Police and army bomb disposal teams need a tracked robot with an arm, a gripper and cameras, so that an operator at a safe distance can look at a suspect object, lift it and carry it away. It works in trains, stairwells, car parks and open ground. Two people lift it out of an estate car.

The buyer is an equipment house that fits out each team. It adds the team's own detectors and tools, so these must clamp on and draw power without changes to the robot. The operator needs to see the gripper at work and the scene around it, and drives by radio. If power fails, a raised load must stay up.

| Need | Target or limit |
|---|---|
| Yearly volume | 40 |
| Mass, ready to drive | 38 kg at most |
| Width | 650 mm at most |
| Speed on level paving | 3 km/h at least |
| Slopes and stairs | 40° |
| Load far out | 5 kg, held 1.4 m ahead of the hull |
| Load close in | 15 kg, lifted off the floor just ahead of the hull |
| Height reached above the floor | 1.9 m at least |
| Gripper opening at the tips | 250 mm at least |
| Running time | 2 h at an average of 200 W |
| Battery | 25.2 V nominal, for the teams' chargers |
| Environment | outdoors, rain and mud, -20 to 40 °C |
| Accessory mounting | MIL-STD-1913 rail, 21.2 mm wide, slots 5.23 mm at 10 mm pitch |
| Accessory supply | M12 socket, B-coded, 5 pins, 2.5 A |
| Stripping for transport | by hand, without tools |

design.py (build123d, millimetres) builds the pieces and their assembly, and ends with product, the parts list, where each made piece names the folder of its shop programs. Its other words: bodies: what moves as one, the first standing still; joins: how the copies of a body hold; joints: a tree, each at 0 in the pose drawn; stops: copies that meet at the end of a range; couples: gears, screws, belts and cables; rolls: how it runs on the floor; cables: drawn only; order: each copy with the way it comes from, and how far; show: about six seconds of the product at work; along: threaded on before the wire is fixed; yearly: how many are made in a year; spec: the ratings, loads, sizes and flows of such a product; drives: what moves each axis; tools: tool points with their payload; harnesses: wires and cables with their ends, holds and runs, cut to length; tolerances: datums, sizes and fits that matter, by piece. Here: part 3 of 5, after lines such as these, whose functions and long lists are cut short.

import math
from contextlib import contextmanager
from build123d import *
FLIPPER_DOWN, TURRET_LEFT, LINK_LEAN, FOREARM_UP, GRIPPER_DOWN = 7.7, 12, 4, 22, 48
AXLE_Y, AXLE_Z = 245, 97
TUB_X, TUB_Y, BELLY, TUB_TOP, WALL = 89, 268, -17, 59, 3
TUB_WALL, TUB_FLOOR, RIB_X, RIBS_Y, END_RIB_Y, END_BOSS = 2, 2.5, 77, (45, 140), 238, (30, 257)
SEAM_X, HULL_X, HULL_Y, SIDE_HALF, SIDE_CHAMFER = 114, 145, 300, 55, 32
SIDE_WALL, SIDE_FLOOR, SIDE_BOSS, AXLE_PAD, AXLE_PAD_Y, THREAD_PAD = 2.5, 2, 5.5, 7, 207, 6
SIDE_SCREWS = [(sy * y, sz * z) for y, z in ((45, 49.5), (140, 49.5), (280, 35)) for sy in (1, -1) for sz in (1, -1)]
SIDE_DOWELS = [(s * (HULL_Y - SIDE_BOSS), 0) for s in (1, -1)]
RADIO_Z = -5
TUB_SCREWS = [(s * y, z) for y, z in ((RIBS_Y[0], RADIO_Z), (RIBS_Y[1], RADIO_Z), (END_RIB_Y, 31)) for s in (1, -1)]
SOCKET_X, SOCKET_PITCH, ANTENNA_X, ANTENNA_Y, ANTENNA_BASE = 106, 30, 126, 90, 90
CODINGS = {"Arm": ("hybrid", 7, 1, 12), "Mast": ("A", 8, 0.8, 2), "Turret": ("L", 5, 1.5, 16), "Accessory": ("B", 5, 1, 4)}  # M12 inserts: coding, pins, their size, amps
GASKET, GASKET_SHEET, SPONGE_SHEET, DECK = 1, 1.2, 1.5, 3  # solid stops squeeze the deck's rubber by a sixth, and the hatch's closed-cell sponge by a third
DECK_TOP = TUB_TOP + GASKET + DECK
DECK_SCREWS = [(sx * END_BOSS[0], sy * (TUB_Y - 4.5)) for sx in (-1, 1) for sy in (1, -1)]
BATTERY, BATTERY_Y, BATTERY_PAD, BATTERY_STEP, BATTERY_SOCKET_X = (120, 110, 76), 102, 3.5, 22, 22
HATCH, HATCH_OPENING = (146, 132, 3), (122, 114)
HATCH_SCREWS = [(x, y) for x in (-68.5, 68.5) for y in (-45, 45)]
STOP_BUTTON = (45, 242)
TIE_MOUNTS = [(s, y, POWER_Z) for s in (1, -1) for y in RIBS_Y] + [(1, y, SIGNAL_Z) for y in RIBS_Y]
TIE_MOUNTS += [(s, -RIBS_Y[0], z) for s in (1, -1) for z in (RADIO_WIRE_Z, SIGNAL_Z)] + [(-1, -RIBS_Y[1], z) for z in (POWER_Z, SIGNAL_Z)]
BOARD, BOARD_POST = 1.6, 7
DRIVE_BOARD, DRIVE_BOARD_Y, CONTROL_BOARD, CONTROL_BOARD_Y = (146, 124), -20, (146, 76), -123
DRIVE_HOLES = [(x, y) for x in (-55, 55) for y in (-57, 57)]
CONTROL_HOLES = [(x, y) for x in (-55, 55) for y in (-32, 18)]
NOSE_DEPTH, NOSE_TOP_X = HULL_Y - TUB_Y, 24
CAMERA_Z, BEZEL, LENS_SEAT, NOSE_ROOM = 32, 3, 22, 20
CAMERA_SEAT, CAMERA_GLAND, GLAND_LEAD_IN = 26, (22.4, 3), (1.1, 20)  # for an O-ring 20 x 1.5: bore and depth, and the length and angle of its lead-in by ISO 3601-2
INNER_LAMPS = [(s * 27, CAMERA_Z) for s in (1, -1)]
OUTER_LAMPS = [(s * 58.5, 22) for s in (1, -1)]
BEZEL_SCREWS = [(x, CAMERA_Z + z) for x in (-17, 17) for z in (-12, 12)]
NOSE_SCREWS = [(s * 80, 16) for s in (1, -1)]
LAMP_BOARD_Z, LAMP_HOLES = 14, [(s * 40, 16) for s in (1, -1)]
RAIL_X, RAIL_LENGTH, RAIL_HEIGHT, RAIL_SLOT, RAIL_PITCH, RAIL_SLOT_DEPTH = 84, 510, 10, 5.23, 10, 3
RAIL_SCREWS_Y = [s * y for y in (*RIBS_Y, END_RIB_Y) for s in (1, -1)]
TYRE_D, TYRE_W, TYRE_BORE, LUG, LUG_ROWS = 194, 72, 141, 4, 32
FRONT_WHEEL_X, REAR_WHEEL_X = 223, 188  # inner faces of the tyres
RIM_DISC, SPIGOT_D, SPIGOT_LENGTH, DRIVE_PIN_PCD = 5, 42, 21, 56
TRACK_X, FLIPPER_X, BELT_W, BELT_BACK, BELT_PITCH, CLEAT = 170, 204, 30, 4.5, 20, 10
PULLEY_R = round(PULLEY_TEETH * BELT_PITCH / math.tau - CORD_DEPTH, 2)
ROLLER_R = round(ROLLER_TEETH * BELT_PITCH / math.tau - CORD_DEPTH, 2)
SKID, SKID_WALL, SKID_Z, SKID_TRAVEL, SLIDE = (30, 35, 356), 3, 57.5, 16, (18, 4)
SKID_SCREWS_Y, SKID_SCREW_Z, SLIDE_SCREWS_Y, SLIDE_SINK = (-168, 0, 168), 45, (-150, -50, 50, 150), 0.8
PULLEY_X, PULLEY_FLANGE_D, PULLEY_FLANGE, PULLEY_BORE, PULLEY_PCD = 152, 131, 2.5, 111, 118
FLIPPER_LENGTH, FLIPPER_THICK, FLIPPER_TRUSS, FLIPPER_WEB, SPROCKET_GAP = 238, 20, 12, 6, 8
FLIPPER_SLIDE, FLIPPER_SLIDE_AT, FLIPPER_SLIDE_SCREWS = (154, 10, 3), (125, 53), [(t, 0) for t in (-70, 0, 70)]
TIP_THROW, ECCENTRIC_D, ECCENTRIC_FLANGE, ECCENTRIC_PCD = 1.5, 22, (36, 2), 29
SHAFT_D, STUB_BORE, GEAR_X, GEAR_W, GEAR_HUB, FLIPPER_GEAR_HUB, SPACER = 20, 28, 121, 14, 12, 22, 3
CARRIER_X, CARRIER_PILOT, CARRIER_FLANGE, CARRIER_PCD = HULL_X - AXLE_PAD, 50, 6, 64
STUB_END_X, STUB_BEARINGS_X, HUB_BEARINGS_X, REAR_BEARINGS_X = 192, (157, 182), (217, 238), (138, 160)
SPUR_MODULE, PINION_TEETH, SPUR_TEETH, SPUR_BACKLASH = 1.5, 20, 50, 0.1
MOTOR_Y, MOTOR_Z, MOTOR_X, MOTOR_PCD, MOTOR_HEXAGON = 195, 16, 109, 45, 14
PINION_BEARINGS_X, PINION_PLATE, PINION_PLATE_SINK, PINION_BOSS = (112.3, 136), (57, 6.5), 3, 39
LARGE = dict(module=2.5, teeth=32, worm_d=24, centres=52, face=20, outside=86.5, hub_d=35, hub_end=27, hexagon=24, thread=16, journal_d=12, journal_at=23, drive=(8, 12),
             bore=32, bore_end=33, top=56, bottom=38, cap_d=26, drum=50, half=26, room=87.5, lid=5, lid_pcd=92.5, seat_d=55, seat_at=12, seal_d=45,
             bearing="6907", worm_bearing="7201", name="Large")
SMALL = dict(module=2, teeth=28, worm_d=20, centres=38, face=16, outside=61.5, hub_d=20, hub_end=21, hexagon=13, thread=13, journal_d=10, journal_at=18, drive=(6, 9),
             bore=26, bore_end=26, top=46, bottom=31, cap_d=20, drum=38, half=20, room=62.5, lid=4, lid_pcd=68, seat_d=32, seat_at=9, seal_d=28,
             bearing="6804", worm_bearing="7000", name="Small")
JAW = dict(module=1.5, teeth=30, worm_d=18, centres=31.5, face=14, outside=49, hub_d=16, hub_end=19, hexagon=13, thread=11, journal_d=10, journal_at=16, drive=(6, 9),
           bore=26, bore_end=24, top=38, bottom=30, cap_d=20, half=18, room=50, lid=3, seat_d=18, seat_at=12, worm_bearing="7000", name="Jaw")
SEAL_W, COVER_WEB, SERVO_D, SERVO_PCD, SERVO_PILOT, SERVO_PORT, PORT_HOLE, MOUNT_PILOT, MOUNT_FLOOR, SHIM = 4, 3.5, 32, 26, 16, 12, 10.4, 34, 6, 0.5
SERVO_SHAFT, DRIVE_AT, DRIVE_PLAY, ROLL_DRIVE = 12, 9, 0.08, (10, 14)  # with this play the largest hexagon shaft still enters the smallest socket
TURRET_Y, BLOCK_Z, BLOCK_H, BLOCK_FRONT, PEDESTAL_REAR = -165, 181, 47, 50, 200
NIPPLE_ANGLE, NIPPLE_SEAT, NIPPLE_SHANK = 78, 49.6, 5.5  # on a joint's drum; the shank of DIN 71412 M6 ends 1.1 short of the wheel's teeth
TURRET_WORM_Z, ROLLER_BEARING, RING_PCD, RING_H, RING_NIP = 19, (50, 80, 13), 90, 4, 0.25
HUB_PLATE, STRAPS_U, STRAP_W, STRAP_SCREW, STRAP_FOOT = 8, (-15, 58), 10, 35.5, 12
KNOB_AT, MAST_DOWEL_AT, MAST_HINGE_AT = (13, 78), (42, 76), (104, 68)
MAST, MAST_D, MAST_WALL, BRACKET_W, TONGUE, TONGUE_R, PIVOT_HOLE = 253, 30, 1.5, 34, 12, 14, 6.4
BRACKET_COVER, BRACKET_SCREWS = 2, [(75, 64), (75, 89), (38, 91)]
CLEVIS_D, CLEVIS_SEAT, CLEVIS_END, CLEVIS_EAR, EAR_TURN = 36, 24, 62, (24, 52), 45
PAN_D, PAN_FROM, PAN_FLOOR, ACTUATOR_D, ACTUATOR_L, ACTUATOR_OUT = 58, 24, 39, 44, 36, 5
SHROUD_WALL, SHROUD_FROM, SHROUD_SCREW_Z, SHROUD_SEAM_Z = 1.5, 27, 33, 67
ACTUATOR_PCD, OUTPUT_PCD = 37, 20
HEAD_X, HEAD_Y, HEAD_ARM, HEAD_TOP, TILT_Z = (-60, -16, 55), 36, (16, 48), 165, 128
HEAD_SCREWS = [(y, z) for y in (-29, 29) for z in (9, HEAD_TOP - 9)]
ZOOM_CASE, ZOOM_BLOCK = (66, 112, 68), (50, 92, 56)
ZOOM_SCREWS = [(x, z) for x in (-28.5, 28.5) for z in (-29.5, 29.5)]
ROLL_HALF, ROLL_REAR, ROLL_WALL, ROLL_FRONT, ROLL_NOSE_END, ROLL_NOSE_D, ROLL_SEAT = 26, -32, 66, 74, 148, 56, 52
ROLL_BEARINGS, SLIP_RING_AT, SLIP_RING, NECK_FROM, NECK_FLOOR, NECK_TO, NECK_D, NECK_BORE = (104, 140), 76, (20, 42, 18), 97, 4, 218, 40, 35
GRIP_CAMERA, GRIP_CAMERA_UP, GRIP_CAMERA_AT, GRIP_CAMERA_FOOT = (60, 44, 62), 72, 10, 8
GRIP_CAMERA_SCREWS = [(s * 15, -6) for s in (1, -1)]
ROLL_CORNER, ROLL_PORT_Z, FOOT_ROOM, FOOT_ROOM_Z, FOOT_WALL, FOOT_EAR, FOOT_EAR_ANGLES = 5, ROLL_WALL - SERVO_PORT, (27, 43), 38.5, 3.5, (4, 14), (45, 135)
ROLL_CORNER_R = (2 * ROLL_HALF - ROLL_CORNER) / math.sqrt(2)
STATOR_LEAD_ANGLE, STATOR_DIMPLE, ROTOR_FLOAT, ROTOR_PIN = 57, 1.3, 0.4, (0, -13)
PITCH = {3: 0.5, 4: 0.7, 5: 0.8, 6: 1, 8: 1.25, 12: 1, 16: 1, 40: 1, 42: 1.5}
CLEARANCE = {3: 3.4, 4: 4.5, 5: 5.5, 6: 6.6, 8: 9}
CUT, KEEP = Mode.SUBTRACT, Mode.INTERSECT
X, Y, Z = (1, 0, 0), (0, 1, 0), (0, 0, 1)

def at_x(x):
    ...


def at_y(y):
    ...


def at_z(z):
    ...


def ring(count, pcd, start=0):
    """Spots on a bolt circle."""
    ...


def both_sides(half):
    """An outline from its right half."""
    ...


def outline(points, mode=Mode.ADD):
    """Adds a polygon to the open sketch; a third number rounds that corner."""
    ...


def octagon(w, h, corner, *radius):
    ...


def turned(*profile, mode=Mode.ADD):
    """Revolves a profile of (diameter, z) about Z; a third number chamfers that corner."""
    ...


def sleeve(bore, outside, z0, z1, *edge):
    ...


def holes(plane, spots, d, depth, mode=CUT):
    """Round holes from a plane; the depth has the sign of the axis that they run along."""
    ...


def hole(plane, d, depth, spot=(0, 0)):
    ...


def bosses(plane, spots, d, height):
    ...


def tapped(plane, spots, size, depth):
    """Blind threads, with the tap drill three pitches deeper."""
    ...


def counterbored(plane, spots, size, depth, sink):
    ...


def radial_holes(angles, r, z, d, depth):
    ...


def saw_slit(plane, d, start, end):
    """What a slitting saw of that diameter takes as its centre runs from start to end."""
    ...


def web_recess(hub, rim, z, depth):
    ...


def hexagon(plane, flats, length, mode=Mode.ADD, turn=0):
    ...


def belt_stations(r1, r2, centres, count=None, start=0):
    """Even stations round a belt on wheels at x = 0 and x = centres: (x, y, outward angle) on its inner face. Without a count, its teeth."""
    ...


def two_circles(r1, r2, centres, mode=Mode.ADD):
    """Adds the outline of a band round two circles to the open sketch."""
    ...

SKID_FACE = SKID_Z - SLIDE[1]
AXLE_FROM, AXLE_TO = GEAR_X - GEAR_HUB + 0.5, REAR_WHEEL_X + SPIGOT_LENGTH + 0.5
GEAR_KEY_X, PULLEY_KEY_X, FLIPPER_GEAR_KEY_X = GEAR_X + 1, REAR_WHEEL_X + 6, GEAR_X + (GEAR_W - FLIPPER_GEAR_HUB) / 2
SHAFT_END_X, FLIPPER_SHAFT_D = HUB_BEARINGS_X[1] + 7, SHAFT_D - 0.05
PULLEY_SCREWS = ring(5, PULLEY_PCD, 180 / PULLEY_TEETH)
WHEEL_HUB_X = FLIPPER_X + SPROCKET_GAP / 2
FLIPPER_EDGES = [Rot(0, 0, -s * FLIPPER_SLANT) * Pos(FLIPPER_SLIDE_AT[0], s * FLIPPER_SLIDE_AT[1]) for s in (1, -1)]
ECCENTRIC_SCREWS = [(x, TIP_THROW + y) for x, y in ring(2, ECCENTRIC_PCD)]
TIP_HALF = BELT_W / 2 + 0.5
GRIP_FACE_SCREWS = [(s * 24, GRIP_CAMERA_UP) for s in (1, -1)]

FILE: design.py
def gripper_camera_wall():
    with BuildSketch() as wall:
        with Locations((0, GRIP_CAMERA_UP)):
            outline(octagon(*GRIP_CAMERA[:2], 10, 3))
            outline(octagon(GRIP_CAMERA[0] - 5, GRIP_CAMERA[1] - 5, 8.5, 2), CUT)
        with Locations(*GRIP_FACE_SCREWS):
            Rectangle(10, 8)
    return wall.sketch


def make_camera_foot_gasket():
    with BuildPart() as gasket:
        with BuildSketch():
            RectangleRounded(*(size + 2 * FOOT_WALL for size in FOOT_ROOM), FOOT_WALL + 2)
            RectangleRounded(*FOOT_ROOM, 2, mode=CUT)
        extrude(amount=SPONGE_SHEET)
    return gasket.part


def make_gripper_camera_case():
    """Its hollow foot covers the roll servo's plug. A heel and two ears land on the roll housing, and squeeze the gasket between them by a third; Z is the way it looks."""
    _, h, length = GRIP_CAMERA
    rear, front = GRIP_CAMERA_AT + WALL + GASKET, GRIP_CAMERA_AT + length - WALL - GASKET
    stalk, toe, (ear, ear_w) = GRIP_CAMERA_UP - h / 2 - ROLL_HALF, FOOT_ROOM_Z + FOOT_ROOM[1] / 2 + FOOT_WALL, FOOT_EAR
    with BuildPart() as case:
        extrude(at_z(rear) * gripper_camera_wall(), amount=front - rear)
        with BuildSketch(at_y(ROLL_HALF)):
            outline(both_sides([(20.5, -18, 5), (20.5, toe, 2)]))
        extrude(amount=-GRIP_CAMERA_FOOT)
        with BuildSketch(at_z(ROLL_PORT_Z)):
            with Locations(*[Rot(0, 0, angle) * Pos(ROLL_CORNER_R + ear / 2, 0) for angle in FOOT_EAR_ANGLES]):
                Rectangle(ear, ear_w)
        extrude(amount=ear_w / 2, both=True)
        with Locations((0, ROLL_HALF, toe)):
            Box(2 * (ROLL_HALF - ROLL_CORNER), 2 * GASKET, 2 * (FOOT_ROOM[1] + 2 * FOOT_WALL + 1), mode=CUT)
        with BuildSketch(at_y(ROLL_HALF + GASKET)):
            with Locations((0, FOOT_ROOM_Z)):
                Rectangle(*(size + 2 * WALL for size in FOOT_ROOM))
        extrude(amount=GASKET - stalk)
        with BuildSketch(at_y(ROLL_HALF)):
            with Locations((0, FOOT_ROOM_Z)):
                RectangleRounded(*FOOT_ROOM, 2)
        extrude(amount=-stalk - 5, mode=CUT)
        holes(at_y(ROLL_HALF), GRIP_CAMERA_SCREWS, CLEARANCE[4], GRIP_CAMERA_FOOT)
        radial_holes(FOOT_EAR_ANGLES, ROLL_CORNER_R + ear, ROLL_PORT_Z, CLEARANCE[4], ear)
        holes(at_z(rear), GRIP_FACE_SCREWS, 2.3, 10)
        holes(at_z(front), GRIP_FACE_SCREWS, 2.3, -10)
    return case.part


def wall_gasket(wall, screws):
    with BuildPart() as gasket:
        extrude(wall, amount=GASKET_SHEET)
        holes(at_z(0), screws, 3, GASKET_SHEET)
    return gasket.part


def make_gripper_camera_gasket():
    return wall_gasket(gripper_camera_wall(), GRIP_FACE_SCREWS)


def gripper_camera_end(width, height):
    with BuildPart() as plate:
        with BuildSketch():
            with Locations((0, GRIP_CAMERA_UP)):
                outline(octagon(*GRIP_CAMERA[:2], 10, 3))
                if width > height:
                    SlotOverall(width, height, mode=CUT)
                else:
                    Circle(width / 2, mode=CUT)
        extrude(amount=WALL)
        holes(at_z(0), GRIP_FACE_SCREWS, CLEARANCE[3], WALL)
    return plate.part


def make_gripper_camera_face():
    return gripper_camera_end(32, 18)


def make_gripper_camera_back():
    return gripper_camera_end(12.3, 12.3)


# ---------------------------------------------------------------- mast and camera head
def bracket_outline():
    (ku, kv), (hu, _) = KNOB_AT, MAST_HINGE_AT
    outline([(ku - 19, kv - 19, 18), (hu - 24, kv - 19, 3), (hu - 24, kv + 16, 4), (ku - 19, kv + 19, 18)])


def make_mast_bracket():
    """Held on the elbow hub by a dowel and the knob, by which the mast comes off for transport; its tongue is the lower hinge, and stops the head short of the wrist."""
    (ku, kv), (hu, hv) = KNOB_AT, MAST_HINGE_AT
    side = (BRACKET_W - TONGUE) / 2
    with BuildPart() as bracket:
        with BuildSketch():
            bracket_outline()
        extrude(amount=BRACKET_W - BRACKET_COVER)
        with BuildSketch(at_z(side)):
            outline([(hu - 30, kv - 19), (hu - TONGUE_R, kv - 19, 6.5), (hu, hv - TONGUE_R - 1, 10), (hu + 25, hv - TONGUE_R - 1, 6), (hu + 25, hv - 3, 3), (hu + 6, hv + TONGUE_R, 13),
                     (hu - 24, hv + TONGUE_R, 6.5), (hu - 24, kv + 11), (hu - 30, kv + 11)])
        extrude(amount=TONGUE)
        with BuildSketch():
            with Locations((ku + 47, kv - 1.5)):
                RectangleRounded(24, 28, 8)
        extrude(amount=BRACKET_W, mode=CUT)
        with BuildSketch(at_z(11)):
            with Locations((ku + 28, kv - 3)):
                RectangleRounded(38, 24, 6.5)
        extrude(amount=BRACKET_W, mode=CUT)
        tapped(at_z(BRACKET_W - BRACKET_COVER), BRACKET_SCREWS, 3, -7)
        hole(at_z(0), CLEARANCE[8], BRACKET_W, KNOB_AT)
        hole(at_z(0), 6.1, 8, MAST_DOWEL_AT)
        hole(at_z(0), PIVOT_HOLE, BRACKET_W, MAST_HINGE_AT)
    return bracket.part


def make_bracket_cover():
    with BuildPart() as cover:
        with BuildSketch():
            bracket_outline()
        extrude(amount=BRACKET_COVER)
        hole(at_z(0), CLEARANCE[8], BRACKET_COVER, KNOB_AT)
        holes(at_z(0), BRACKET_SCREWS, CLEARANCE[3], BRACKET_COVER)
    return cover.part


EAR_PLANE = Plane.XZ.rotated((0, 0, EAR_TURN))
CLEVIS_SLIT = EAR_PLANE, 63, (41, 98), (41, 50)


def make_mast_clevis(slit=True):
    """A fork that a through bolt and its nut squeeze onto a tongue, and a slit socket for the mast tube."""
    (ear_x, ear_z), r = CLEVIS_EAR, CLEVIS_D / 2
    with BuildPart() as clevis:
        bosses(at_z(-12), [(0, 0)], CLEVIS_D, CLEVIS_END + 12)
        with BuildSketch(at_z(ear_z - 10).rotated((0, 0, EAR_TURN))):
            Circle(r)
            outline([(0, -8), (ear_x + 7, -8), (ear_x + 7, 8), (0, 8)])
            fillet([v for v in vertices() if abs(math.hypot(v.X, v.Y) - r) < 0.01 and v.X > 0], 4.5)
        extrude(amount=CLEVIS_END - ear_z + 10)
        fillet(clevis.edges().filter_by(Axis((0, 0, 0), EAR_PLANE.z_dir)), 9)
        with BuildSketch(at_z(-12)):
            Rectangle(TONGUE + 0.04, 2 * CLEVIS_D)
            with Locations((r + 2, 0), (-r - 2, 0)):
                Rectangle(8, CLEVIS_D)
        extrude(amount=32, mode=CUT)
        hole(at_z(CLEVIS_SEAT), MAST_D + 0.04, CLEVIS_END)
        hole(at_x(-r), PIVOT_HOLE, CLEVIS_D)
        hole(EAR_PLANE, CLEARANCE[4], -8, CLEVIS_EAR)
        hole(EAR_PLANE, 4, 8, CLEVIS_EAR)
        if slit:
            saw_slit(*CLEVIS_SLIT)
    return clevis.part


def make_mast_tube():
    with BuildPart() as tube:
        sleeve(MAST_D - 2 * MAST_WALL, MAST_D, 0, MAST - 2 * CLEVIS_SEAT)
    return tube.part


SHROUD_SCREW_ANGLES = (0, 180, 270)


def make_pan_base():
    spigot = PAN_D - 2 * SHROUD_WALL - 0.2
    with BuildPart() as base:
        turned((0, PAN_FROM), (PAN_D, PAN_FROM, 2), (PAN_D, SHROUD_FROM), (spigot, SHROUD_FROM), (spigot, PAN_FLOOR, 0.5), (27, PAN_FLOOR), (27, PAN_FROM + 5), (0, PAN_FROM + 5))
        with BuildSketch(at_x(0)):
            outline(both_sides([(TONGUE_R, -16.5, 3), (TONGUE_R, PAN_FROM)]))  # its corners stop on the floor of the fork
        extrude(amount=TONGUE / 2, both=True)
        hole(at_x(-TONGUE), PIVOT_HOLE, 2 * TONGUE)
        counterbored(at_z(PAN_FROM), ring(4, ACTUATOR_PCD, 45), 3, PAN_FLOOR - PAN_FROM, PAN_FLOOR - PAN_FROM - 5)
        for d, depth in ((3, 7), (3 - PITCH[3], 8.5)):
            radial_holes(SHROUD_SCREW_ANGLES, PAN_D / 2, SHROUD_SCREW_Z, d, depth)
    return base.part


def make_pan_shroud():
    with BuildPart() as shroud:
        sleeve(PAN_D - 2 * SHROUD_WALL, PAN_D, SHROUD_FROM, PAN_FLOOR + ACTUATOR_L + ACTUATOR_OUT - 1)
        web_recess(PAN_D - 0.8, PAN_D + 1, SHROUD_SEAM_Z, 1)
        radial_holes(SHROUD_SCREW_ANGLES, PAN_D / 2, SHROUD_SCREW_Z, CLEARANCE[3], 4)
        radial_holes([90], PAN_D / 2, PAN_FLOOR + SERVO_PORT, PORT_HOLE, 5)
    return shroud.part


def make_head_body():
    """The L-shaped housing that pans; its upright holds the tilt actuator."""
    (left, upright, right), (low, high) = HEAD_X, HEAD_ARM
    with BuildPart() as head:
        for inset, mode in ((0, Mode.ADD), (WALL, CUT)):
            with BuildSketch(at_y(0)):
                outline([(left, 2 * inset), (-inset, 2 * inset), (-inset, low + inset), (right - inset, low + inset, 2), (right - inset, high - inset, 2),
                         (upright - inset, high - inset), (upright - inset, HEAD_TOP - inset, 2), (left, HEAD_TOP - inset)])
            extrude(amount=HEAD_Y - inset, both=True, mode=mode)
            holes(at_z(2 * inset), [(0, 0)], PAN_D - 2 * inset, low + 1, mode)
        for s in (1, -1):
            with BuildSketch(at_y(s * HEAD_Y)):  # panel seams
                for x, z0, z1 in ((left + 10, low, HEAD_TOP), (right - 6, low, high)):
                    with Locations((x, z0)):
                        Rectangle(1, z1 - z0, align=(Align.CENTER, Align.MIN))
                with Locations((0, low)):
                    Rectangle(-left - 9.5, 1, align=(Align.MAX, Align.MAX))
            extrude(amount=0.6, both=True, mode=CUT)
        with BuildSketch(at_x(left)):
            with Locations(*HEAD_SCREWS):
                Rectangle(9, 13)
        extrude(amount=12)
        holes(at_x(left), HEAD_SCREWS, 2.3, 10)
        holes(at_z(0), ring(4, OUTPUT_PCD, 45), CLEARANCE[3], 2 * WALL)
        hole(at_z(0), 12, 2 * WALL)
        hole(at_z(high), LARGE["cap_d"], -WALL)
        hole(at_x(upright), 30, -WALL, (0, TILT_Z))
        holes(at_x(upright), [(y, TILT_Z + z) for y, z in ring(4, ACTUATOR_PCD, 45)], CLEARANCE[3], -WALL)
    return head.part


def make_head_gasket():
    with BuildSketch() as wall:
        Rectangle(2 * HEAD_Y, HEAD_TOP, align=(Align.CENTER, Align.MIN))
        with Locations((0, 2 * WALL)):
            Rectangle(2 * (HEAD_Y - WALL), HEAD_TOP - 3 * WALL, align=(Align.CENTER, Align.MIN), mode=CUT)
        with Locations(*HEAD_SCREWS):
            Rectangle(9, 13)
    return wall_gasket(wall.sketch, HEAD_SCREWS)


def make_head_cover():
    with BuildPart() as cover:
        with BuildSketch():
            RectangleRounded(2 * HEAD_Y, HEAD_TOP, 2, align=(Align.CENTER, Align.MIN))
        extrude(amount=WALL)
        with Locations((0, HEAD_ARM[0] - 0.5, WALL)):  # the body's seam runs on across it
            Box(2 * HEAD_Y, 1, 1.2, mode=CUT)
        holes(at_z(0), HEAD_SCREWS, CLEARANCE[3], WALL)
    return cover.part


ZOOM_FEET = [(0, y) for y in (-25, 25)]


def zoom_wall():
    w, _, h = ZOOM_CASE
    with BuildSketch() as wall:
        RectangleRounded(w, h, 5)
        Rectangle(w - 2 * WALL, h - 2 * WALL, mode=CUT)
        with Locations(*ZOOM_SCREWS):
            Rectangle(6, 6)
    return wall.sketch


def make_zoom_gasket():
    return wall_gasket(zoom_wall(), ZOOM_SCREWS)


def make_zoom_case():
    w, length, h = ZOOM_CASE
    with BuildPart() as case:
        with BuildSketch(at_y(length / 2)):
            RectangleRounded(w, h, 5)
        extrude(amount=WALL)
        extrude(at_y(length / 2) * zoom_wall(), amount=length - GASKET)
        bosses(at_z(-h / 2), ZOOM_FEET, 12, (h - ZOOM_BLOCK[2]) / 2)
        holes(at_z(-h / 2), ZOOM_FEET, CLEARANCE[3], 10)
        holes(at_y(-length / 2), ZOOM_SCREWS, 2.3, 10)
        holes(at_x(-w / 2), ring(4, OUTPUT_PCD, 45), CLEARANCE[3], WALL)
        hole(at_x(-w / 2), 12, WALL)
        hole(at_x(w / 2), LARGE["cap_d"], -WALL)
    return case.part


def make_zoom_hood():
    with BuildPart() as hood:
        with BuildSketch():
            RectangleRounded(ZOOM_CASE[0], ZOOM_CASE[2], 5)
        extrude(amount=WALL)
        bosses(at_z(0), [(0, 0)], 56, 20)
        hole(at_z(WALL), 51, 20)
        hole(at_z(0), 40, WALL)
        holes(at_z(0), ZOOM_SCREWS, CLEARANCE[3], WALL)
    return hood.part


# ---------------------------------------------------------------- bought parts
HEADS = {"Cap": {3: (5.5, 3, 2.5), 4: (7, 4, 3), 5: (8.5, 5, 4), 6: (10, 6, 5)},
         "Button": {3: (5.7, 1.65, 2), 4: (7.6, 2.2, 2.5), 5: (9.5, 2.75, 3), 6: (10.5, 3.3, 4), 8: (14, 4.4, 5)},
         "Countersunk": {3: (6.72, 1.86, 2)}, "Tapping": {2.9: (5.5, 2.4, 2)}}

BEARINGS = {"688": (8, 16, 5, 10.6), "6004": (20, 42, 12, 27), "6804": (20, 32, 7, 23.8), "6808": (40, 52, 7, 44), "6907": (35, 55, 10, 41.4),
            "7000": (10, 26, 8, 15.2), "7201": (12, 32, 10, 18.4), "RB5013": (*ROLLER_BEARING, 64)}


def make_screw(kind, d, length):
    across, high, key = HEADS[kind][d]
    head = {"Cap": [(d, 0), (across, 0), (across, high, high / 10), (0, high)], "Countersunk": [(d, -high), (across, 0), (0, 0)]}.get(
        kind, [(d, 0), (across, 0), (across, 0.15 * high), (0.9 * across, 0.4 * high), (0.7 * across, 0.8 * high), (0.45 * across, high), (0, high)])
    with BuildPart() as screw:
        turned((0, -length), (d, -length, min(0.12 * d, 0.6)), *head)
        hexagon(at_z(head[-1][1]), key, -0.55 * high, CUT)
    return screw.part


def make_ring(bore, outside, width, *edge):
    """A washer, a pin, a cap or a lens."""
    with BuildPart() as part:
        sleeve(bore, outside, 0, width, *edge)
    return part.part


def make_inner_ring(size):
    bore, _, width, shoulder = BEARINGS[size]
    with BuildPart() as part:
        turned((bore, 0, 0.3), *raceway(size, shoulder, width), (bore, width, 0.3))
    return part.part


def raceway(size, d, width):
    rib = [(d, width / 2 - 1), (d + 2, width / 2 - 1), (d + 2, width / 2 + 1), (d, width / 2 + 1)]
    return [(d, 0), *rib * (size in (LARGE["worm_bearing"], SMALL["worm_bearing"])), (d, width)]


def make_outer_ring(size):
    _, outside, width, shoulder = BEARINGS[size]
    with BuildPart() as part:
        turned(*raceway(size, shoulder + 0.1, width), (outside, width, 0.3), (outside, 0, 0.3))
    return part.part


def make_lip_seal(bore, outside, width):
    with BuildPart() as seal:
        turned((bore + 2, 0.3), (outside - 2, 0.3), (outside - 2, 0), (outside + 0.15, 0, 0.3), (outside + 0.15, width, 0.3), (bore + 2, width),
               (bore - 0.3, width / 2 + 0.4), (bore - 0.3, width / 2 - 0.4))
    return seal.part


def make_key(length, square=False):
    with BuildPart() as key:
        with BuildSketch(at_x(SHAFT_D / 2 - 3.5)):
            (Rectangle if square else SlotOverall)(length, 6, rotation=90)
        extrude(amount=6)
    return key.part


def make_set_screw(d, length, *dog):
    with BuildPart() as screw:
        turned((0, 0), (d, 0), (d, -length, 0.5), *([(dog[0], -length), (dog[0], -length - dog[1]), (0, -length - dog[1])] if dog else [(0, -length)]))
        hexagon(at_z(0), d / 2, -2, CUT)
    return screw.part


def make_thumb_screw(d, length):
    neck, top = 1.5 * d, 2 * d + 1.5
    with BuildPart() as screw:
        turned((0, -length), (d, -length, 0.5), (d, 0), (2 * d, 0), (2 * d, neck), (4 * d, neck, 0.4), (4 * d, top, 0.4), (0, top))
    return screw.part


def make_rivet_nut():
    with BuildPart() as nut:
        turned((0, -13), (6, -13, 0.5), (6, 0), (9, 0), (9, GASKET), (4, GASKET), (4, -10), (0, -10))
    return nut.part


def make_panel_nut(d):
    with BuildPart() as nut:
        hexagon(at_z(0), d + 3, 3)
        hole(at_z(0), d, 3)
    return nut.part


def make_hub_grommet():
    with BuildPart() as grommet:
        turned((9, -18), (11.1, -18, 0.3), (11.1, 0), (18, 0), (18, 1.5), (9, 1.5, 1))
    return grommet.part


def make_mast_knob():
    with BuildPart() as knob:
        turned((0, 0.5 - BRACKET_W - HUB_PLATE), (8, 0.5 - BRACKET_W - HUB_PLATE, 0.6), (8, 0), (22, 0), (22, 3), (40, 3, 1.5), (40, 13, 1.5), (24, 13), (22, 11), (10, 11), (10, 13), (0, 13))
        holes(at_z(3), ring(12, 42), 5, 10)
    return knob.part


def make_cam_lever():
    """Shut: the lever lies down along the tube."""
    with BuildPart() as lever:
        turned((0, -20), (5, -20, 0.5), (5, 0), (13, 0), (13, 3), (0, 3))
        with BuildSketch(at_y(0)):
            outline([(-8, 2.5, 5), (8, 2.5, 3), (30, 10, 20), (100, -1, 1), (100, 3, 1), (32, 16, 25), (-8, 17, 6)])
        extrude(amount=5.5, both=True)
    return lever.part


def make_telescope_pin():
    """Drawn pulled, as when the telescope is set; let go, its pin stands out by 4."""
    with BuildPart() as plunger:
        turned((0, -5), (8, -5, 0.5), (8, 6), (5, 6), (5, 10), (16, 10, 1), (16, 22, 1), (0, 22))
        hexagon(at_z(0), 10, 6)
    return plunger.part


def make_hinge_nut():
    with BuildPart() as nut:
        hexagon(at_z(0), 10, 5.2)
        turned((0, 5.2), (9.4, 5.2), (8, 7), (0, 7))
        hole(at_z(0), 6, 7)
    return nut.part


def make_wing_nut():
    with BuildPart() as nut:
        with BuildSketch(at_y(0)):
            outline(both_sides([(5.5, 2.8), (11.7, 7.8), (15, 13.8), (10.2, 15.6), (4, 7.8)]))
        extrude(amount=1.2, both=True)
        turned((0, 0), (12, 0), (9.6, 7.8), (0, 7.8))
        hole(at_z(0), 6, 8)
    return nut.part


def make_o_ring(bore, cord):
    with BuildPart() as o_ring:
        Torus((bore + cord) / 2, cord / 2)
    return o_ring.part


def make_jaw_bush():
    with BuildPart() as bush:
        turned((bore := JAW["hub_d"] + 0.04, -1), (22, -1), (22, 0), (d := JAW["seat_d"] + 0.05, 0), (d, 6, 0.3), (bore, 6))
    return bush.part


def make_hex_spacer():
    with BuildPart() as spacer:
        hexagon(at_z(0), 5, 10)
        bosses(at_z(0), [(0, 0)], 3, -6)
        hole(at_z(10), 3, -7)
    return spacer.part


def make_tyre():
    """Rows of a centre bar and two shoulder blocks."""
    r, half = TYRE_D / 2, TYRE_W / 2
    with BuildPart() as row:
        for angle, z0, z1 in ((0, -15, 15), (180 / LUG_ROWS, 18, half - 2), (180 / LUG_ROWS, -18, 2 - half)):
            drop = 0 if angle == 0 else 3
            with BuildSketch(Plane.XZ.rotated((0, 0, angle))):
                outline([(r - LUG - 5, z0), (r, z0), (r - drop, z1), (r - LUG - 5, z1)])
            extrude(amount=5.5, both=True)
        Cylinder(r, TYRE_W, mode=KEEP)
    with BuildPart() as tyre:
        with BuildSketch(Plane.XZ):
            outline([(TYRE_BORE / 2, -half), (r - LUG, -half, 9), (r - LUG, half, 9), (73.5, half), (73.5, half - 2), (TYRE_BORE / 2, half - 2)])
        revolve(axis=Axis.Z)
        with PolarLocations(0, LUG_ROWS):
            add(row.part)
    return tyre.part


MOTOR_LEADS, MOTOR_SHAFTS = {"Traction": (22, -89), "Flipper": (22.5, -130)}, {"Traction": 12, "Flipper": 17}


def hull_motor(kind, *body):
    """A 52 mm planetary gearhead, and the motor behind it with the outlet of its leads."""
    with BuildPart() as case:
        turned((bore := MOTOR_SHAFTS[kind] + 0.1, -20), (bore, 3), (32, 3, 0.3), (32, 0), (52, 0, 0.5), *body, (0, body[-1][1]), (0, -20))
        holes(at_z(0), ring(4, MOTOR_PCD, 45), 5, -10)
        with Locations((0, *MOTOR_LEADS[kind])):
            Box(10, 11, 26)
    return case.part


def make_traction_motor():
    return hull_motor("Traction", (52, -50), (56, -50, 1), (56, -86, 1), (50, -86), (50, -104, 2))


def make_flipper_motor():
    return hull_motor("Flipper", (52, -92, 1), (40, -92), (40, -150), (44, -150, 1), (44, -176, 2))


def make_motor_shaft():
    seat, end = GEAR_X - MOTOR_X, GEAR_X + GEAR_W - MOTOR_X - 0.3
    with BuildPart() as shaft:
        turned((0, -19.9), (d := MOTOR_SHAFTS["Traction"], -19.9), (d, 3.1), (19, 3.1), (19, seat), (0, seat))
        hexagon(at_z(seat), MOTOR_HEXAGON - 0.05, end - seat)
        hole(at_z(end), 6, -13)
    return shaft.part


def make_flipper_motor_shaft():
    with BuildPart() as shaft:
        sleeve(0, MOTOR_SHAFTS["Flipper"], -19.9, 3)
        hexagon(at_z(3), MOTOR_HEXAGON - 0.08, GEAR_X + GEAR_W - MOTOR_X - 3)
    return shaft.part


def make_servo(gearhead, length):
    """Gearhead, motor, and a cap with brake, encoder and controller; the bus goes in and out by two sockets."""
    with BuildPart() as case:
        turned((SERVO_SHAFT + 0.1, 12), (SERVO_SHAFT + 0.1, -2), (SERVO_PILOT, -2, 0.3), (SERVO_PILOT, 0), (SERVO_D, 0, 0.4), (SERVO_D, gearhead, 0.4), (30, gearhead), (30, length - 22),
               (SERVO_D, length - 22, 0.4), (SERVO_D, length, 1), (0, length), (0, 12))
        holes(at_z(0), ring(4, SERVO_PCD, 45), 3, 7)
        radial_holes((0, 90), SERVO_D / 2, SERVO_PORT, 8, 4)
    return case.part


def make_servo_shaft(flats, length):
    with BuildPart() as shaft:
        sleeve(0, SERVO_SHAFT, 0.5 - DRIVE_AT, 11.9)
        hexagon(at_z(0.5 - DRIVE_AT), flats - DRIVE_PLAY, -length)
    return shaft.part


def make_slip_ring_stator():
    """A set screw in its dimple holds it in the housing."""
    _, outside, length = SLIP_RING
    with BuildPart() as stator:
        sleeve(31.1, outside, 0, length)
        radial_holes([0], outside / 2, length / 2, 4.1, STATOR_DIMPLE)
    return stator.part


def make_slip_ring_rotor():
    """Runs in the stator's own bearings, clear of the spindle, whose pin takes it round by the notch."""
    bore, _, length = SLIP_RING
    with BuildPart() as rotor:
        sleeve(bore, 31, 0, length)
        with Locations((*ROTOR_PIN, length)):
            Box(3.1, 8, 8, mode=CUT)
    return rotor.part


def make_head_actuator():
    with BuildPart() as case:
        turned((0, 0), (ACTUATOR_D, 0, 0.5), (ACTUATOR_D, ACTUATOR_L, 0.5), (20.1, ACTUATOR_L), (20.1, ACTUATOR_L - 14), (0, ACTUATOR_L - 14))
        holes(at_z(0), ring(4, ACTUATOR_PCD, 45), 3, 7)
        holes(at_z(ACTUATOR_L), ring(4, ACTUATOR_PCD, 45), 3, -7)
        radial_holes([90], ACTUATOR_D / 2, SERVO_PORT, 8, 4)
    return case.part


def make_head_actuator_output():
    top = ACTUATOR_L + ACTUATOR_OUT
    with BuildPart() as output:
        turned((0, ACTUATOR_L - 13.9), (20, ACTUATOR_L - 13.9), (20, ACTUATOR_L + 0.1), (28, ACTUATOR_L + 0.1), (28, top, 0.3), (0, top))
        holes(at_z(top), ring(4, OUTPUT_PCD, 45), 3, -4.5)
    return output.part


def make_battery():
    """Four rows of five upright 21700 cells; the last cell and the management board flank the step that holds the socket."""
    with BuildPart() as pack:
        with BuildSketch():
            RectangleRounded(*BATTERY[:2], 5)
        extrude(amount=BATTERY[2])
        with Locations((BATTERY_SOCKET_X / 2, -BATTERY[1] / 2, BATTERY[2])):
            Box(52, 2 * BATTERY_STEP, 2 * BATTERY_STEP, mode=CUT)
    return pack.part


def make_battery_strap():
    """Lies flat on the pack from the step on; the finger loop stands open in the step."""
    loop = BATTERY_STEP / 2 - BATTERY[1] / 2
    with BuildPart() as strap:
        with BuildSketch(at_x(0)):
            outline([(loop, 0), (50, 0), (50, 1), (loop, 1)])
            with Locations((loop, -9.5)):
                Circle(10.5)
                Circle(9.5, mode=CUT)
        extrude(amount=10, both=True)
    return strap.part


def make_radio():
    span = RIBS_Y[1] - RIBS_Y[0]
    with BuildPart() as radio:
        with BuildSketch():
            RectangleRounded(span + 14, 50, 4)
        extrude(amount=2)
        with BuildSketch():
            RectangleRounded(span - 20, 50, 3)
        extrude(amount=22)
        with Locations((0, 0, 22)):
            with GridLocations(1, 6, 1, 7):
                Box(span, 3, 8, mode=CUT)
        holes(at_z(0), [(s * span / 2, 0) for s in (1, -1)], CLEARANCE[5], 2)
    return radio.part


def make_antenna_base():
    """Stays in the hull with its lead; the whip screws onto its top."""
    with BuildPart() as base:
        turned((0, -8), (16, -8), (16, 0), (24, 0), (24, ANTENNA_BASE - 2, 2), (14, ANTENNA_BASE), (8, ANTENNA_BASE), (8, ANTENNA_BASE + 8), (0, ANTENNA_BASE + 8))
    return base.part


def make_antenna():
    with BuildPart() as antenna:
        turned((0, 10), (8, 10), (8, 0), (14, 0), (13, 60), (10, 140), (6.5, 172), (6, 222, 1.5), (0, 222))
    return antenna.part


def make_main_switch():
    with BuildPart() as switch:
        turned((0, -22), (15, -22), (15, -8), (16, -8), (16, 0), (26, 0), (26, 5), (24, 5), (24, 13, 2), (0, 13))
    return switch.part


def make_stop_button():
    with BuildPart() as button:
        turned((0, -24), (15, -24), (15, -8), (16, -8), (16, 0), (22, 0), (22, 4), (14, 4), (14, 10), (29, 10), (29, 19, 4), (0, 19))
    return button.part


def make_vent(d, length):
    with BuildPart() as vent:
        turned((0, -length), (d, -length), (d, 0), (d + 4, 0), (d + 4, 6, 1.5), (0, 6))
    return vent.part


def make_drive_camera():
    with BuildPart() as camera:
        turned((0, -32), (20, -32, 1), (20, -3), (26, -3), (26, 0), (14, 0), (12, -1), (8, -1), (4, -0.3), (0, -0.2))
    return camera.part


def make_gripper_camera():
    with BuildPart() as camera:
        with BuildSketch():
            RectangleRounded(35, 38, 3)
        extrude(amount=-30)
        hole(at_z(0), 12, -1)
        holes(at_z(0), [(-11, 0), (11, 0)], 6, -0.6)
    return camera.part


def make_zoom_camera():
    with BuildPart() as camera:
        with Locations((0, (ZOOM_BLOCK[1] - ZOOM_CASE[1]) / 2 + 1, 0)):
            Box(*ZOOM_BLOCK)
        with Locations((-ZOOM_BLOCK[0] / 2, 15, 0)):
            Box(36, 60, 30, mode=CUT)
        hole(at_y(1 - ZOOM_CASE[1] / 2), 38, 2)
        holes(at_z(-ZOOM_BLOCK[2] / 2), ZOOM_FEET, 3, 6)
    return camera.part


def contacts(outlet):
    """Spots and size of an M12 insert's pins; its key is left out"""
    _, count, size, _ = CODINGS[outlet]
    return ring(count, 5.5), size


def make_panel_socket(outlet):
    with BuildPart() as socket:
        sleeve(0, 12, -8, 14)
        hexagon(at_z(0), 17, 4)
        holes(at_z(14), *contacts(outlet), -6)
    return socket.part


PLUG_LENGTH, PLUG_HEIGHT, PLUG_REACH = 80, 17, 24


def make_hull_plug(outlet):
    with BuildPart() as plug:
        turned((12, 5), (18, 5, 1), (18, 24, 1), (15, 24), (15, 46), (19, 46, 1), (19, 56, 1), (14, 56), (13, 72), (8, PLUG_LENGTH), (0, PLUG_LENGTH), (0, 14), (12, 14))
        bosses(at_z(14), *contacts(outlet), -5)
    return plug.part


def make_servo_plug():
    with BuildPart() as plug:
        turned((0, -4), (8, -4), (8, 0), (10, 0), (10, PLUG_HEIGHT), (0, PLUG_HEIGHT))
        bosses(at_x(-5.5), [(0, PLUG_HEIGHT)], 11.5, PLUG_REACH - 3)
        bosses(at_x(0), [(0, PLUG_HEIGHT)], 8, PLUG_REACH)
    return plug.part


def make_socket_cap():
    with BuildPart() as cap:
        turned((12, 5), (15, 5), (15, 17, 1), (0, 17), (0, 14), (12, 14))
    return cap.part


CABLE_D, SHOULDER_PLUG_TURN = 6.1, 90


def make_axis_grommet():
    with BuildPart() as grommet:
        turned((8, -4), (17, -4, 0.5), (17, 0), (21, 0), (21, 2, 1), (7.5, 3), (7.5, 6), (5.3, 6), (5.3, 0))
    return grommet.part


def make_tie_mount():
    with BuildPart() as mount:
        Box(14, 9, 4, align=(Align.CENTER, Align.CENTER, Align.MIN))
        with Locations((0, 0, 1.9)):
            Box(14, 4, 1.6, mode=CUT)
    return mount.part


def make_grease_nipple():
    with BuildPart() as nipple:
        turned((0, -NIPPLE_SHANK), (6, -NIPPLE_SHANK), (6, 3), (4.5, 6), (6.5, 8), (4, 10), (0, 10))
        hexagon(at_z(0), 9, 3)
    return nipple.part


def make_cable_gland():
    with BuildPart() as gland:
        turned((0, -7), (12, -7), (12, 0), (13, 0), (13, 12, 2.5), (0, 12))
        hexagon(at_z(0), 15, 7)
        hole(at_z(-7), CABLE_D, 19)
    return gland.part


def make_mast_strap():
    with BuildPart() as strap:
        with BuildSketch():
            two_circles(MAST_D / 2 + 1.5, CABLE_D / 2 + 1.5, (MAST_D + CABLE_D) / 2)
            two_circles(MAST_D / 2 - 0.1, CABLE_D / 2, (MAST_D + CABLE_D) / 2, CUT)
        extrude(amount=10, both=True)
    return strap.part


def make_cable_boot():
    with BuildPart() as boot:
        turned((CABLE_D, -3), (9, -3, 0.5), (9, 0), (11, 0), (11, 2), (7.5, 10), (CABLE_D, 10))
    return boot.part


# ---------------------------------------------------------------- where each copy goes, in the order of assembly
PLACES, BODIES, JOINS, ORDER, NAMED = {}, {"hull": []}, [], [[]], {}
OVER = Rot(180, 0, 0)
SIDES = {"left": 1, "right": -1}
LOCKED = {"Set screw", "Stator screw", "Countersunk screw M3x8", *(f"Button screw M{size}" for size in ("3x8", "4x6", "4x10", "5x10", "5x12", "5x16", "6x12", "8x16")),
          *(f"Cap screw M{size}" for size in ("4x12", "4x35", "4x40", "5x16", "5x20", "6x35"))}  # on shafts, pivots and tubes, and beside the tracks


def frame(origin, x, z):
    return Plane(origin, x_dir=x, z_dir=z).location


def up(z):
    return Pos(0, 0, z)


def spin(angle):
    return Rot(0, 0, angle)


def point(place, *at):
    return [round(v, 3) for v in (place * Pos(*(at or (0, 0, 0)))).position]


def way(place, direction=Z):
    return [round(v, 6) for v in ((place * Pos(*direction)).position - place.position).normalized()]


def note(piece, body, place):
    piece += ", thread lock" * (piece in LOCKED)
    PLACES.setdefault(piece, []).append(place)
    BODIES.setdefault(body, []).append(name := f"{piece}-{len(PLACES[piece])}")
    return name


def step(names, place, direction=Z, travel=60, **more):
    ORDER[-1].append({"put": names, "from": way(place, direction), "travel": travel, **more} if ORDER[-1] else {"put": names})


def fit(piece, body, place, direction=Z, travel=60, **joins):
    """One copy comes from that direction of its own frame; a join is given as press="Other-1"."""
    step([name := note(piece, body, place)], place, direction, travel)
    JOINS.extend([name, other, kind] for kind, other in joins.items())
    return name


def fit_all(piece, body, place, spots, travel=60, **joins):
    step(names := [note(piece, body, place * Pos(*spot)) for spot in spots], place, Z, travel)
    JOINS.extend([name, other, kind] for name in names for kind, other in joins.items())
    return names


def fit_round_corner(names, place, *moves):
    """The moves lead from the place outward, each as (length, direction)."""
    ORDER[-1].append({"put": names, "path": [[round(length * v, 3) for v in way(place, direction)] for length, direction in moves]})


def fit_unit(fixed, moving, bodies, place, direction=Z, turn=0, travel=60):
    step(names := [note(fixed, bodies[0], place), note(moving, bodies[1], place * spin(turn))], place, direction, travel)
    return names


def bearing(size, bodies, place, seat=None, shaft=None, travel=60):
    """Outer ring on the first body, inner ring on the second; each is pressed where its seat is named."""
    outer, inner = fit_unit(f"Bearing {size} outer", f"Bearing {size} inner", bodies, place, travel=travel)
    JOINS.extend([name, other, "press"] for name, other in ((outer, seat), (inner, shaft)) if other)


def coming(piece):
    """The name that the next copy of a piece will have."""
    return f"{piece}-{len(PLACES.get(piece, [])) + 1}"


def end_screw(size, length, body, place):
    fit(f"Large washer M{size}", body, place)
    fit(f"Button screw M{size}x{length}", body, place * up({5: 1.2, 6: 1.6, 8: 2}[size]))


@contextmanager
def group(name, place, direction=Z, travel=100, **more):
    """What is built on the bench, and then fitted as one."""
    ORDER.append([])
    yield
    steps = ORDER.pop()
    ORDER[-1].append({"group": name, "steps": steps})
    if any("put" in s for s in ORDER[-1]):
        step([f"@{name}"], place, direction, travel, **more)
    else:
        ORDER[-1].append({"put": [f"@{name}"]})


HULL = up(AXLE_Z)
DOWN = (0, 0, -1)


def axle(s, y, z=0, turn=0):
    """A frame on a cross axis of the hull; its z counts outward from the middle on side s."""
    return HULL * frame((0, y, z), Y, X) * spin(turn) * (OVER if s < 0 else up(0))


def pinion_axle(s, end, wheel_turn=0):
    """The motor's axis at the front (-1) or rear (1), turned so that its pinion meshes."""
    toward = math.degrees(math.atan2(MOTOR_Z, end * (MOTOR_Y - AXLE_Y)))
    return axle(s, end * MOTOR_Y, MOTOR_Z, toward + 180 + 180 / PINION_TEETH + (toward - wheel_turn) * SPUR_TEETH / PINION_TEETH)


def hull_side(s):
    return HULL * frame((0, 0, 0), (0, s, 0), (s, 0, 0))


def nose_place(end):
    return HULL * frame((0, end * TUB_Y, 0), (-end, 0, 0), (0, end, 0))


def radio_place(s):
    return hull_side(s) * Pos(s * sum(RIBS_Y) / 2, RADIO_Z, TUB_X + SIDE_FLOOR)


def hull_top(x, y):
    return HULL * Pos(x, y, SIDE_HALF)


SOCKETS = {"Mast": hull_top(SOCKET_X, 0), "Turret": hull_top(SOCKET_X, SOCKET_PITCH), "Arm": hull_top(-SOCKET_X, 0), "Accessory": hull_top(-SOCKET_X, -SOCKET_PITCH)}
FLIPPER_TURN = 180 + FLIPPER_DOWN
DRIVE_BOARD_AT, CONTROL_BOARD_AT = (HULL * Pos(0, y, BELLY + TUB_FLOOR + BOARD_POST) for y in (DRIVE_BOARD_Y, CONTROL_BOARD_Y))
BATTERY_AT, DECK_AT = HULL * Pos(0, BATTERY_Y, BELLY + TUB_FLOOR), HULL * up(DECK_TOP)


def fit_hull_motor(drive, kind, s, end, wheel_turn=0):
    body, face, shaft = f"{drive} pinion", axle(s, end * MOTOR_Y, MOTOR_Z), pinion_axle(s, end, wheel_turn)
    NAMED[drive] = [note(f"{kind} motor", "hull", face * up(MOTOR_X) * spin(90 - 90 * s)), note(f"{kind} motor shaft", body, shaft * up(MOTOR_X))]
    step(NAMED[drive], face, DOWN)
    if kind == "Flipper":
        with group("pinion plate", face, travel=40):
            bearing("6804", ("hull", body), face * up(PINION_BEARINGS_X[0] + 7) * OVER, fit("Pinion plate", "hull", face * up(SEAM_X)))
        fit_all("Button screw M5x16", "hull", face * up(SEAM_X + PINION_PLATE[1] - PINION_PLATE_SINK), ring(4, MOTOR_PCD, 45))
        NAMED[body] = fit("Flipper pinion", body, shaft * up(GEAR_X))
    else:
        fit_all("Button screw M5x12", "hull", face * up(SEAM_X), ring(4, MOTOR_PCD, 45))
        NAMED[body] = fit("Pinion", body, shaft * up(GEAR_X))
        end_screw(6, 12, body, shaft * up(GEAR_X + GEAR_W))


def fit_key(body, place, shaft, direction=Z, piece="Key", count=1):
    """It comes along the shaft, and is pressed into its seat."""
    for seat in (place * spin(180 * k) for k in range(count)):
        fit_round_corner([key := note(piece, body, seat)], seat, (8, X), (70, direction))
        JOINS.append([key, shaft, "press"])


def fit_spur_wheel(piece, drive, place, direction, travel):
    NAMED[f"{drive} gear"] = fit(piece, drive, place * up(GEAR_X), direction, travel)
    fit("Set screw", drive, place * frame((SHAFT_D / 2 + 2.5 + 5, 0, GEAR_X - GEAR_HUB / 2), Y, X), travel=20)


def build_hull():
    fit("Centre tub", "hull", HULL)  # tub, side frames, covers, carriers and noses meet on a film of flange sealant, which isn't drawn
    for side, s in SIDES.items():
        wall = hull_side(s)
        with group(f"{side} side frame", wall, travel=220):
            side_frame = fit("Side frame", "hull", wall * up(TUB_X))
            fit_all("Dowel 5x16", "hull", wall * up(SEAM_X - 9), SIDE_DOWELS, press=side_frame)
            for name in ("Mast", "Turret") if s > 0 else ("Arm", "Accessory"):
                NAMED[f"{name} socket"] = fit(f"{name} panel socket", "hull", SOCKETS[name])
            fit_hull_motor(f"{side} drive", "Traction", s, 1)
            if s > 0:
                bearing("6804", ("hull", "flippers"), axle(s, -AXLE_Y) * up(TUB_X + SIDE_FLOOR), side_frame)
                fit_hull_motor("flippers", "Flipper", s, -1, FLIPPER_TURN)
        fit("Radio", "hull", radio_place(s))
        through_radio = [spot for spot in TUB_SCREWS if spot[1] == RADIO_Z and spot[0] * s > 0]
        fit_all("Cap screw M5x16", "hull", wall * up(TUB_X + SIDE_FLOOR + 2), through_radio)
        fit_all("Button screw M5x12", "hull", wall * up(TUB_X + SIDE_FLOOR), [spot for spot in TUB_SCREWS if spot not in through_radio])
    cross = axle(1, -AXLE_Y, turn=FLIPPER_TURN)
    with group("flipper shaft", cross, travel=400):
        fit_key("flippers", cross * up(FLIPPER_GEAR_KEY_X), fit("Flipper shaft", "flippers", cross), Z, "Gear key", 2)
        fit_spur_wheel("Flipper gear", "flippers", cross, Z, 170)
    for side, s in SIDES.items():
        wall, front, rear, drive = hull_side(s), axle(s, -AXLE_Y), axle(s, AXLE_Y), f"{side} drive"
        with group(f"{side} side cover", wall, travel=160):
            cover = fit("Side cover", "hull", wall * up(SEAM_X))
            fit("Antenna base", "hull", hull_top(s * ANTENNA_X, ANTENNA_Y))  # its lead is plugged on as the cover closes
            if s > 0:
                bearing("6804", ("hull", "flippers pinion"), axle(s, -MOTOR_Y, MOTOR_Z) * up(PINION_BEARINGS_X[1] + 7) * OVER, cover)
            else:
                fit("Main switch", "hull", hull_top(-ANTENNA_X, -ANTENNA_Y))
            stub = fit("Front stub", "hull", front * up(CARRIER_X))
            carrier = fit("Rear carrier", "hull", rear * up(CARRIER_X))
            for place in (front, rear):
                fit_all("Button screw M5x12", "hull", place * up(HULL_X + CARRIER_FLANGE), ring(4, CARRIER_PCD, 45))
            fit("Lip seal 20x28", "hull", front * up(CARRIER_X + 2), press=stub)
            bearing("6004", ("hull", drive), rear * up(REAR_BEARINGS_X[0] + 12) * OVER, carrier)
            shaft = fit("Rear axle", drive, rear * up(AXLE_FROM), travel=90)
            bearing("6004", ("hull", drive), rear * up(REAR_BEARINGS_X[1]), carrier)
            fit("Lip seal 28x42", "hull", rear * up(REAR_BEARINGS_X[1] + 13), press=carrier)
            fit("Spacer ring", drive, rear * up(GEAR_X + GEAR_W), DOWN)
            fit_key(drive, rear * up(GEAR_KEY_X), shaft, DOWN)
            fit_spur_wheel("Spur wheel", drive, rear, DOWN, 60)
            end_screw(8, 16, drive, rear * up(GEAR_X - GEAR_HUB) * OVER)
        fit_all("Cap screw M4x35", "hull", wall * up(HULL_X - 4.5), SIDE_SCREWS[:8])
        fit_all("Cap screw M4x40", "hull", wall * up(HULL_X), SIDE_SCREWS[8:])
        for run, turn in (("lower", 0), ("upper", 180)):
            slide = wall * spin(turn) * frame((0, -SKID_FACE, TRACK_X), X, (0, -1, 0))
            with group(f"{side} {run} skid", wall, travel=60):
                fit("Track skid", "hull", wall * spin(turn) * Pos(0, -SKID_FACE, HULL_X))
                fit("Track slide", "hull", slide)
                fit_all("Countersunk screw M3x8", "hull", slide * up(SLIDE[1] - SLIDE_SINK), [(y, 0) for y in SLIDE_SCREWS_Y])
            fit_all("Button screw M5x10", "hull", wall * spin(turn) * up(HULL_X + SKID_WALL), [(y, -SKID_SCREW_Z) for y in SKID_SCREWS_Y])


def fit_pulley(piece, body, place):
    pulley = fit(piece, body, place * up(PULLEY_X))
    fit("Pulley flange", body, place * up(PULLEY_X), DOWN)
    fit_all("Button screw M3x8", body, place * up(PULLEY_X) * OVER, [(x, -y) for x, y in PULLEY_SCREWS])
    return pulley


def build_running_gear(side, s):
    front, rear, flipper = axle(s, -AXLE_Y), axle(s, AXLE_Y), axle(s, -AXLE_Y, turn=FLIPPER_TURN)
    drive, idler, tip, wheel = (f"{side} {name}" for name in ("drive", "front pulley", "tip roller", "front wheel"))
    fit_key(drive, rear * up(PULLEY_KEY_X), f"Rear axle-{1 + (s < 0)}")
    with group(f"{side} track", rear, travel=110):  # the track is laid round its two loose pulleys, and all three slide on together
        with group(idler, front):
            pulley = fit_pulley("Front pulley", idler, front)
            bearing("6907", (idler, "hull"), front * up(STUB_BEARINGS_X[0] + 10) * OVER, pulley)
            fit("Stub spacer", "hull", front * up(STUB_BEARINGS_X[0] + 10))
            bearing("6907", (idler, "hull"), front * up(STUB_BEARINGS_X[1]), pulley)
        both = ORDER[-1].pop()["put"]
        with group(f"{side} rear pulley", rear):
            pulley = fit_pulley("Rear pulley", drive, rear)
            fit_all("Dowel 6x12", drive, rear * up(REAR_WHEEL_X - 6.5), ring(3, DRIVE_PIN_PCD, 60), press=pulley)
        ORDER[-1][-1]["put"] += both
        ORDER[-1].append({"put": [note("Track", "hull", axle(1, -AXLE_Y) * up(s * TRACK_X))], "in_place": "wound"})  # endless, and bent round them
    end_screw(8, 16, drive, rear * up(REAR_WHEEL_X + 1 + SPIGOT_LENGTH))
    fit("Flipper bush", "hull", front * up(STUB_END_X), travel=110, press=f"Front stub-{1 + (s < 0)}")
    fit_key("flippers", flipper * up(FLIPPER_X), "Flipper shaft-1", Z, "Flipper key", 2)
    tooth = max(belt_stations(PULLEY_R, ROLLER_R, FLIPPER_LENGTH, start=-FLIPPER_DOWN))[2]
    roller = flipper * Pos(FLIPPER_LENGTH, 0, FLIPPER_X) * spin(s * tooth)
    with group(f"{side} flipper", flipper, travel=70):
        fit("Flipper frame", "flippers", middle := flipper * up(FLIPPER_X))
        for slide in (middle * edge * face * up(FLIPPER_TRUSS / 2) for edge in FLIPPER_EDGES for face in (up(0), OVER)):
            fit("Flipper slide", "flippers", slide)
            fit_all("Button screw M3x8", "flippers", slide * up(FLIPPER_SLIDE[2]), FLIPPER_SLIDE_SCREWS)
        eccentric = fit("Tip eccentric", "flippers", middle * Pos(FLIPPER_LENGTH, TIP_THROW))
        fit_all("Button screw M3x8", "flippers", middle * Pos(FLIPPER_LENGTH, 0, FLIPPER_TRUSS / 2 + ECCENTRIC_FLANGE[1]), ECCENTRIC_SCREWS)
        for half in (roller, roller * OVER):
            bearing("688", ("flippers", tip), half * up(FLIPPER_THICK / 2 - 5), eccentric)
        fit("Tip roller", tip, roller * OVER * up(SPROCKET_GAP / 2))
        fit("Tip axle", tip, roller, DOWN)
    step([note("Flipper belt", "flippers", axle(1, -AXLE_Y, turn=FLIPPER_TURN) * up(s * FLIPPER_X))], flipper, travel=70)
    fit("Tip roller", tip, roller * up(SPROCKET_GAP / 2))
    end_screw(5, 10, tip, roller * up(TIP_HALF))
    fit("Spacer ring", "flippers", flipper * up(FLIPPER_X + FLIPPER_THICK / 2))
    with group(f"{side} wheel hub", front, travel=60):
        hub = fit("Wheel hub", wheel, front * up(WHEEL_HUB_X))
        bearing("6804", (wheel, "flippers"), front * up(HUB_BEARINGS_X[0] + 7) * OVER, hub)
        fit("Hub spacer", "flippers", front * up(HUB_BEARINGS_X[0] + 7))
        bearing("6804", (wheel, "flippers"), front * up(HUB_BEARINGS_X[1]), hub)
        fit_all("Dowel 6x12", wheel, front * up(FRONT_WHEEL_X - 6.5), ring(3, DRIVE_PIN_PCD, 60), press=hub)
    end_screw(8, 16, "flippers", flipper * up(SHAFT_END_X))
    for body, place in ((drive, rear * up(REAR_WHEEL_X)), (wheel, front * up(FRONT_WHEEL_X))):
        with group(f"wheel of the {body}", place, travel=60):
            rim = fit("Rim", body, place * up(1))
            NAMED[f"{body} tyre"] = fit("Tyre", body, place * up(TYRE_W / 2), DOWN, 90, glue=rim)
        with group(f"nut of the {body}", nut := place * up(1 + RIM_DISC), travel=70):
            fit("Wheel nut", body, nut)
            fit("Nut brake", body, outward(nut, 30, SPIGOT_D / 2 + 10, 6))

def build_electrics():
    for end in (-1, 1):
        place = nose_place(end)
        with group("front nose" if end < 0 else "rear nose", place):
            nose = fit("Nose", "hull", place)
            fit("Lamp board", "hull", place * up(LAMP_BOARD_Z - BOARD), DOWN)
            fit_all("Button screw M3x6", "hull", place * up(LAMP_BOARD_Z - BOARD) * Rot(0, 180, 0), LAMP_HOLES)
            fit_all("Lamp lens", "hull", place * up(LENS_SEAT), INNER_LAMPS, glue=nose)
            fit_all("Flood lens", "hull", place * up(LENS_SEAT), OUTER_LAMPS, glue=nose)
            fit("Camera O-ring", "hull", place * Pos(0, CAMERA_Z, CAMERA_SEAT - CAMERA_GLAND[1] + 0.8))
            fit("Drive camera", "hull", place * Pos(0, CAMERA_Z, NOSE_DEPTH - BEZEL))
            fit("Bezel", "hull", place * up(NOSE_DEPTH - BEZEL))
            fit_all("Button screw M3x8", "hull", place * up(NOSE_DEPTH), BEZEL_SCREWS)
        fit_all("Cap screw M4x40", "hull", place * up(NOSE_DEPTH), NOSE_SCREWS)
    for piece, place, spots in (("Drive board", DRIVE_BOARD_AT, DRIVE_HOLES), ("Control board", CONTROL_BOARD_AT, CONTROL_HOLES)):
        fit(piece, "hull", place, travel=100)
        fit_all("Button screw M3x6", "hull", place * up(BOARD), spots, 100)
    for s, y, z in TIE_MOUNTS:
        NAMED[s, y, z] = fit("Tie mount", "hull", place := HULL * frame((s * RIB_X, y, z), Z, (-s, 0, 0)), travel=10, glue="Centre tub-1"), place
    fit("Socket cap", "hull", SOCKETS["Accessory"], travel=20)
    fit("Vent", "hull", hull_top(ANTENNA_X, -ANTENNA_Y))
    fit_all("Antenna", "hull", hull_top(0, ANTENNA_Y) * up(ANTENNA_BASE), [(ANTENNA_X, 0), (-ANTENNA_X, 0)])
    fit("Deck gasket", "hull", HULL * up(TUB_TOP))
    with group("deck", HULL):
        deck = fit("Deck", "hull", HULL * up(TUB_TOP + GASKET))
        fit_all("Rivet nut", "hull", DECK_AT * Pos(0, BATTERY_Y), HATCH_SCREWS, crimp=deck)
        fit("Stop button", "hull", DECK_AT * Pos(*STOP_BUTTON))
        fit("Panel nut M16", "hull", DECK_AT * Pos(*STOP_BUTTON, -DECK) * OVER)
    fit_all("Button screw M4x12", "hull", DECK_AT, DECK_SCREWS)
    for s in SIDES.values():
        fit("Rail", "hull", DECK_AT * Pos(s * RAIL_X, 0))
        fit_all("Cap screw M5x20", "hull", DECK_AT * Pos(s * RAIL_X, 0, RAIL_HEIGHT - 7), [(0, y) for y in RAIL_SCREWS_Y])
    pack = fit("Battery", "hull", BATTERY_AT, travel=100)
    fit("Battery strap", "hull", BATTERY_AT * up(BATTERY[2]), glue=pack)
    hatch = DECK_AT * Pos(0, BATTERY_Y, GASKET)
    with group("battery hatch", hatch):
        lid = fit("Battery hatch", "hull", hatch)
        fit("Hatch gasket", "hull", hatch * up(-SPONGE_SHEET), DOWN, glue=lid)
        for s in SIDES.values():
            fit("Battery pad", "hull", hatch * Pos(s * 35, 8, -BATTERY_PAD), DOWN, glue=lid)
    fit_all("Washer M4", "hull", hatch * up(HATCH[2]), HATCH_SCREWS)
    fit_all("Thumb screw", "hull", hatch * up(HATCH[2] + 0.8), HATCH_SCREWS)


BLOCK_AT = Pos(0, TURRET_Y, BLOCK_Z)
YOKE_AT = BLOCK_AT * up(BLOCK_H) * spin(TURRET_LEFT)
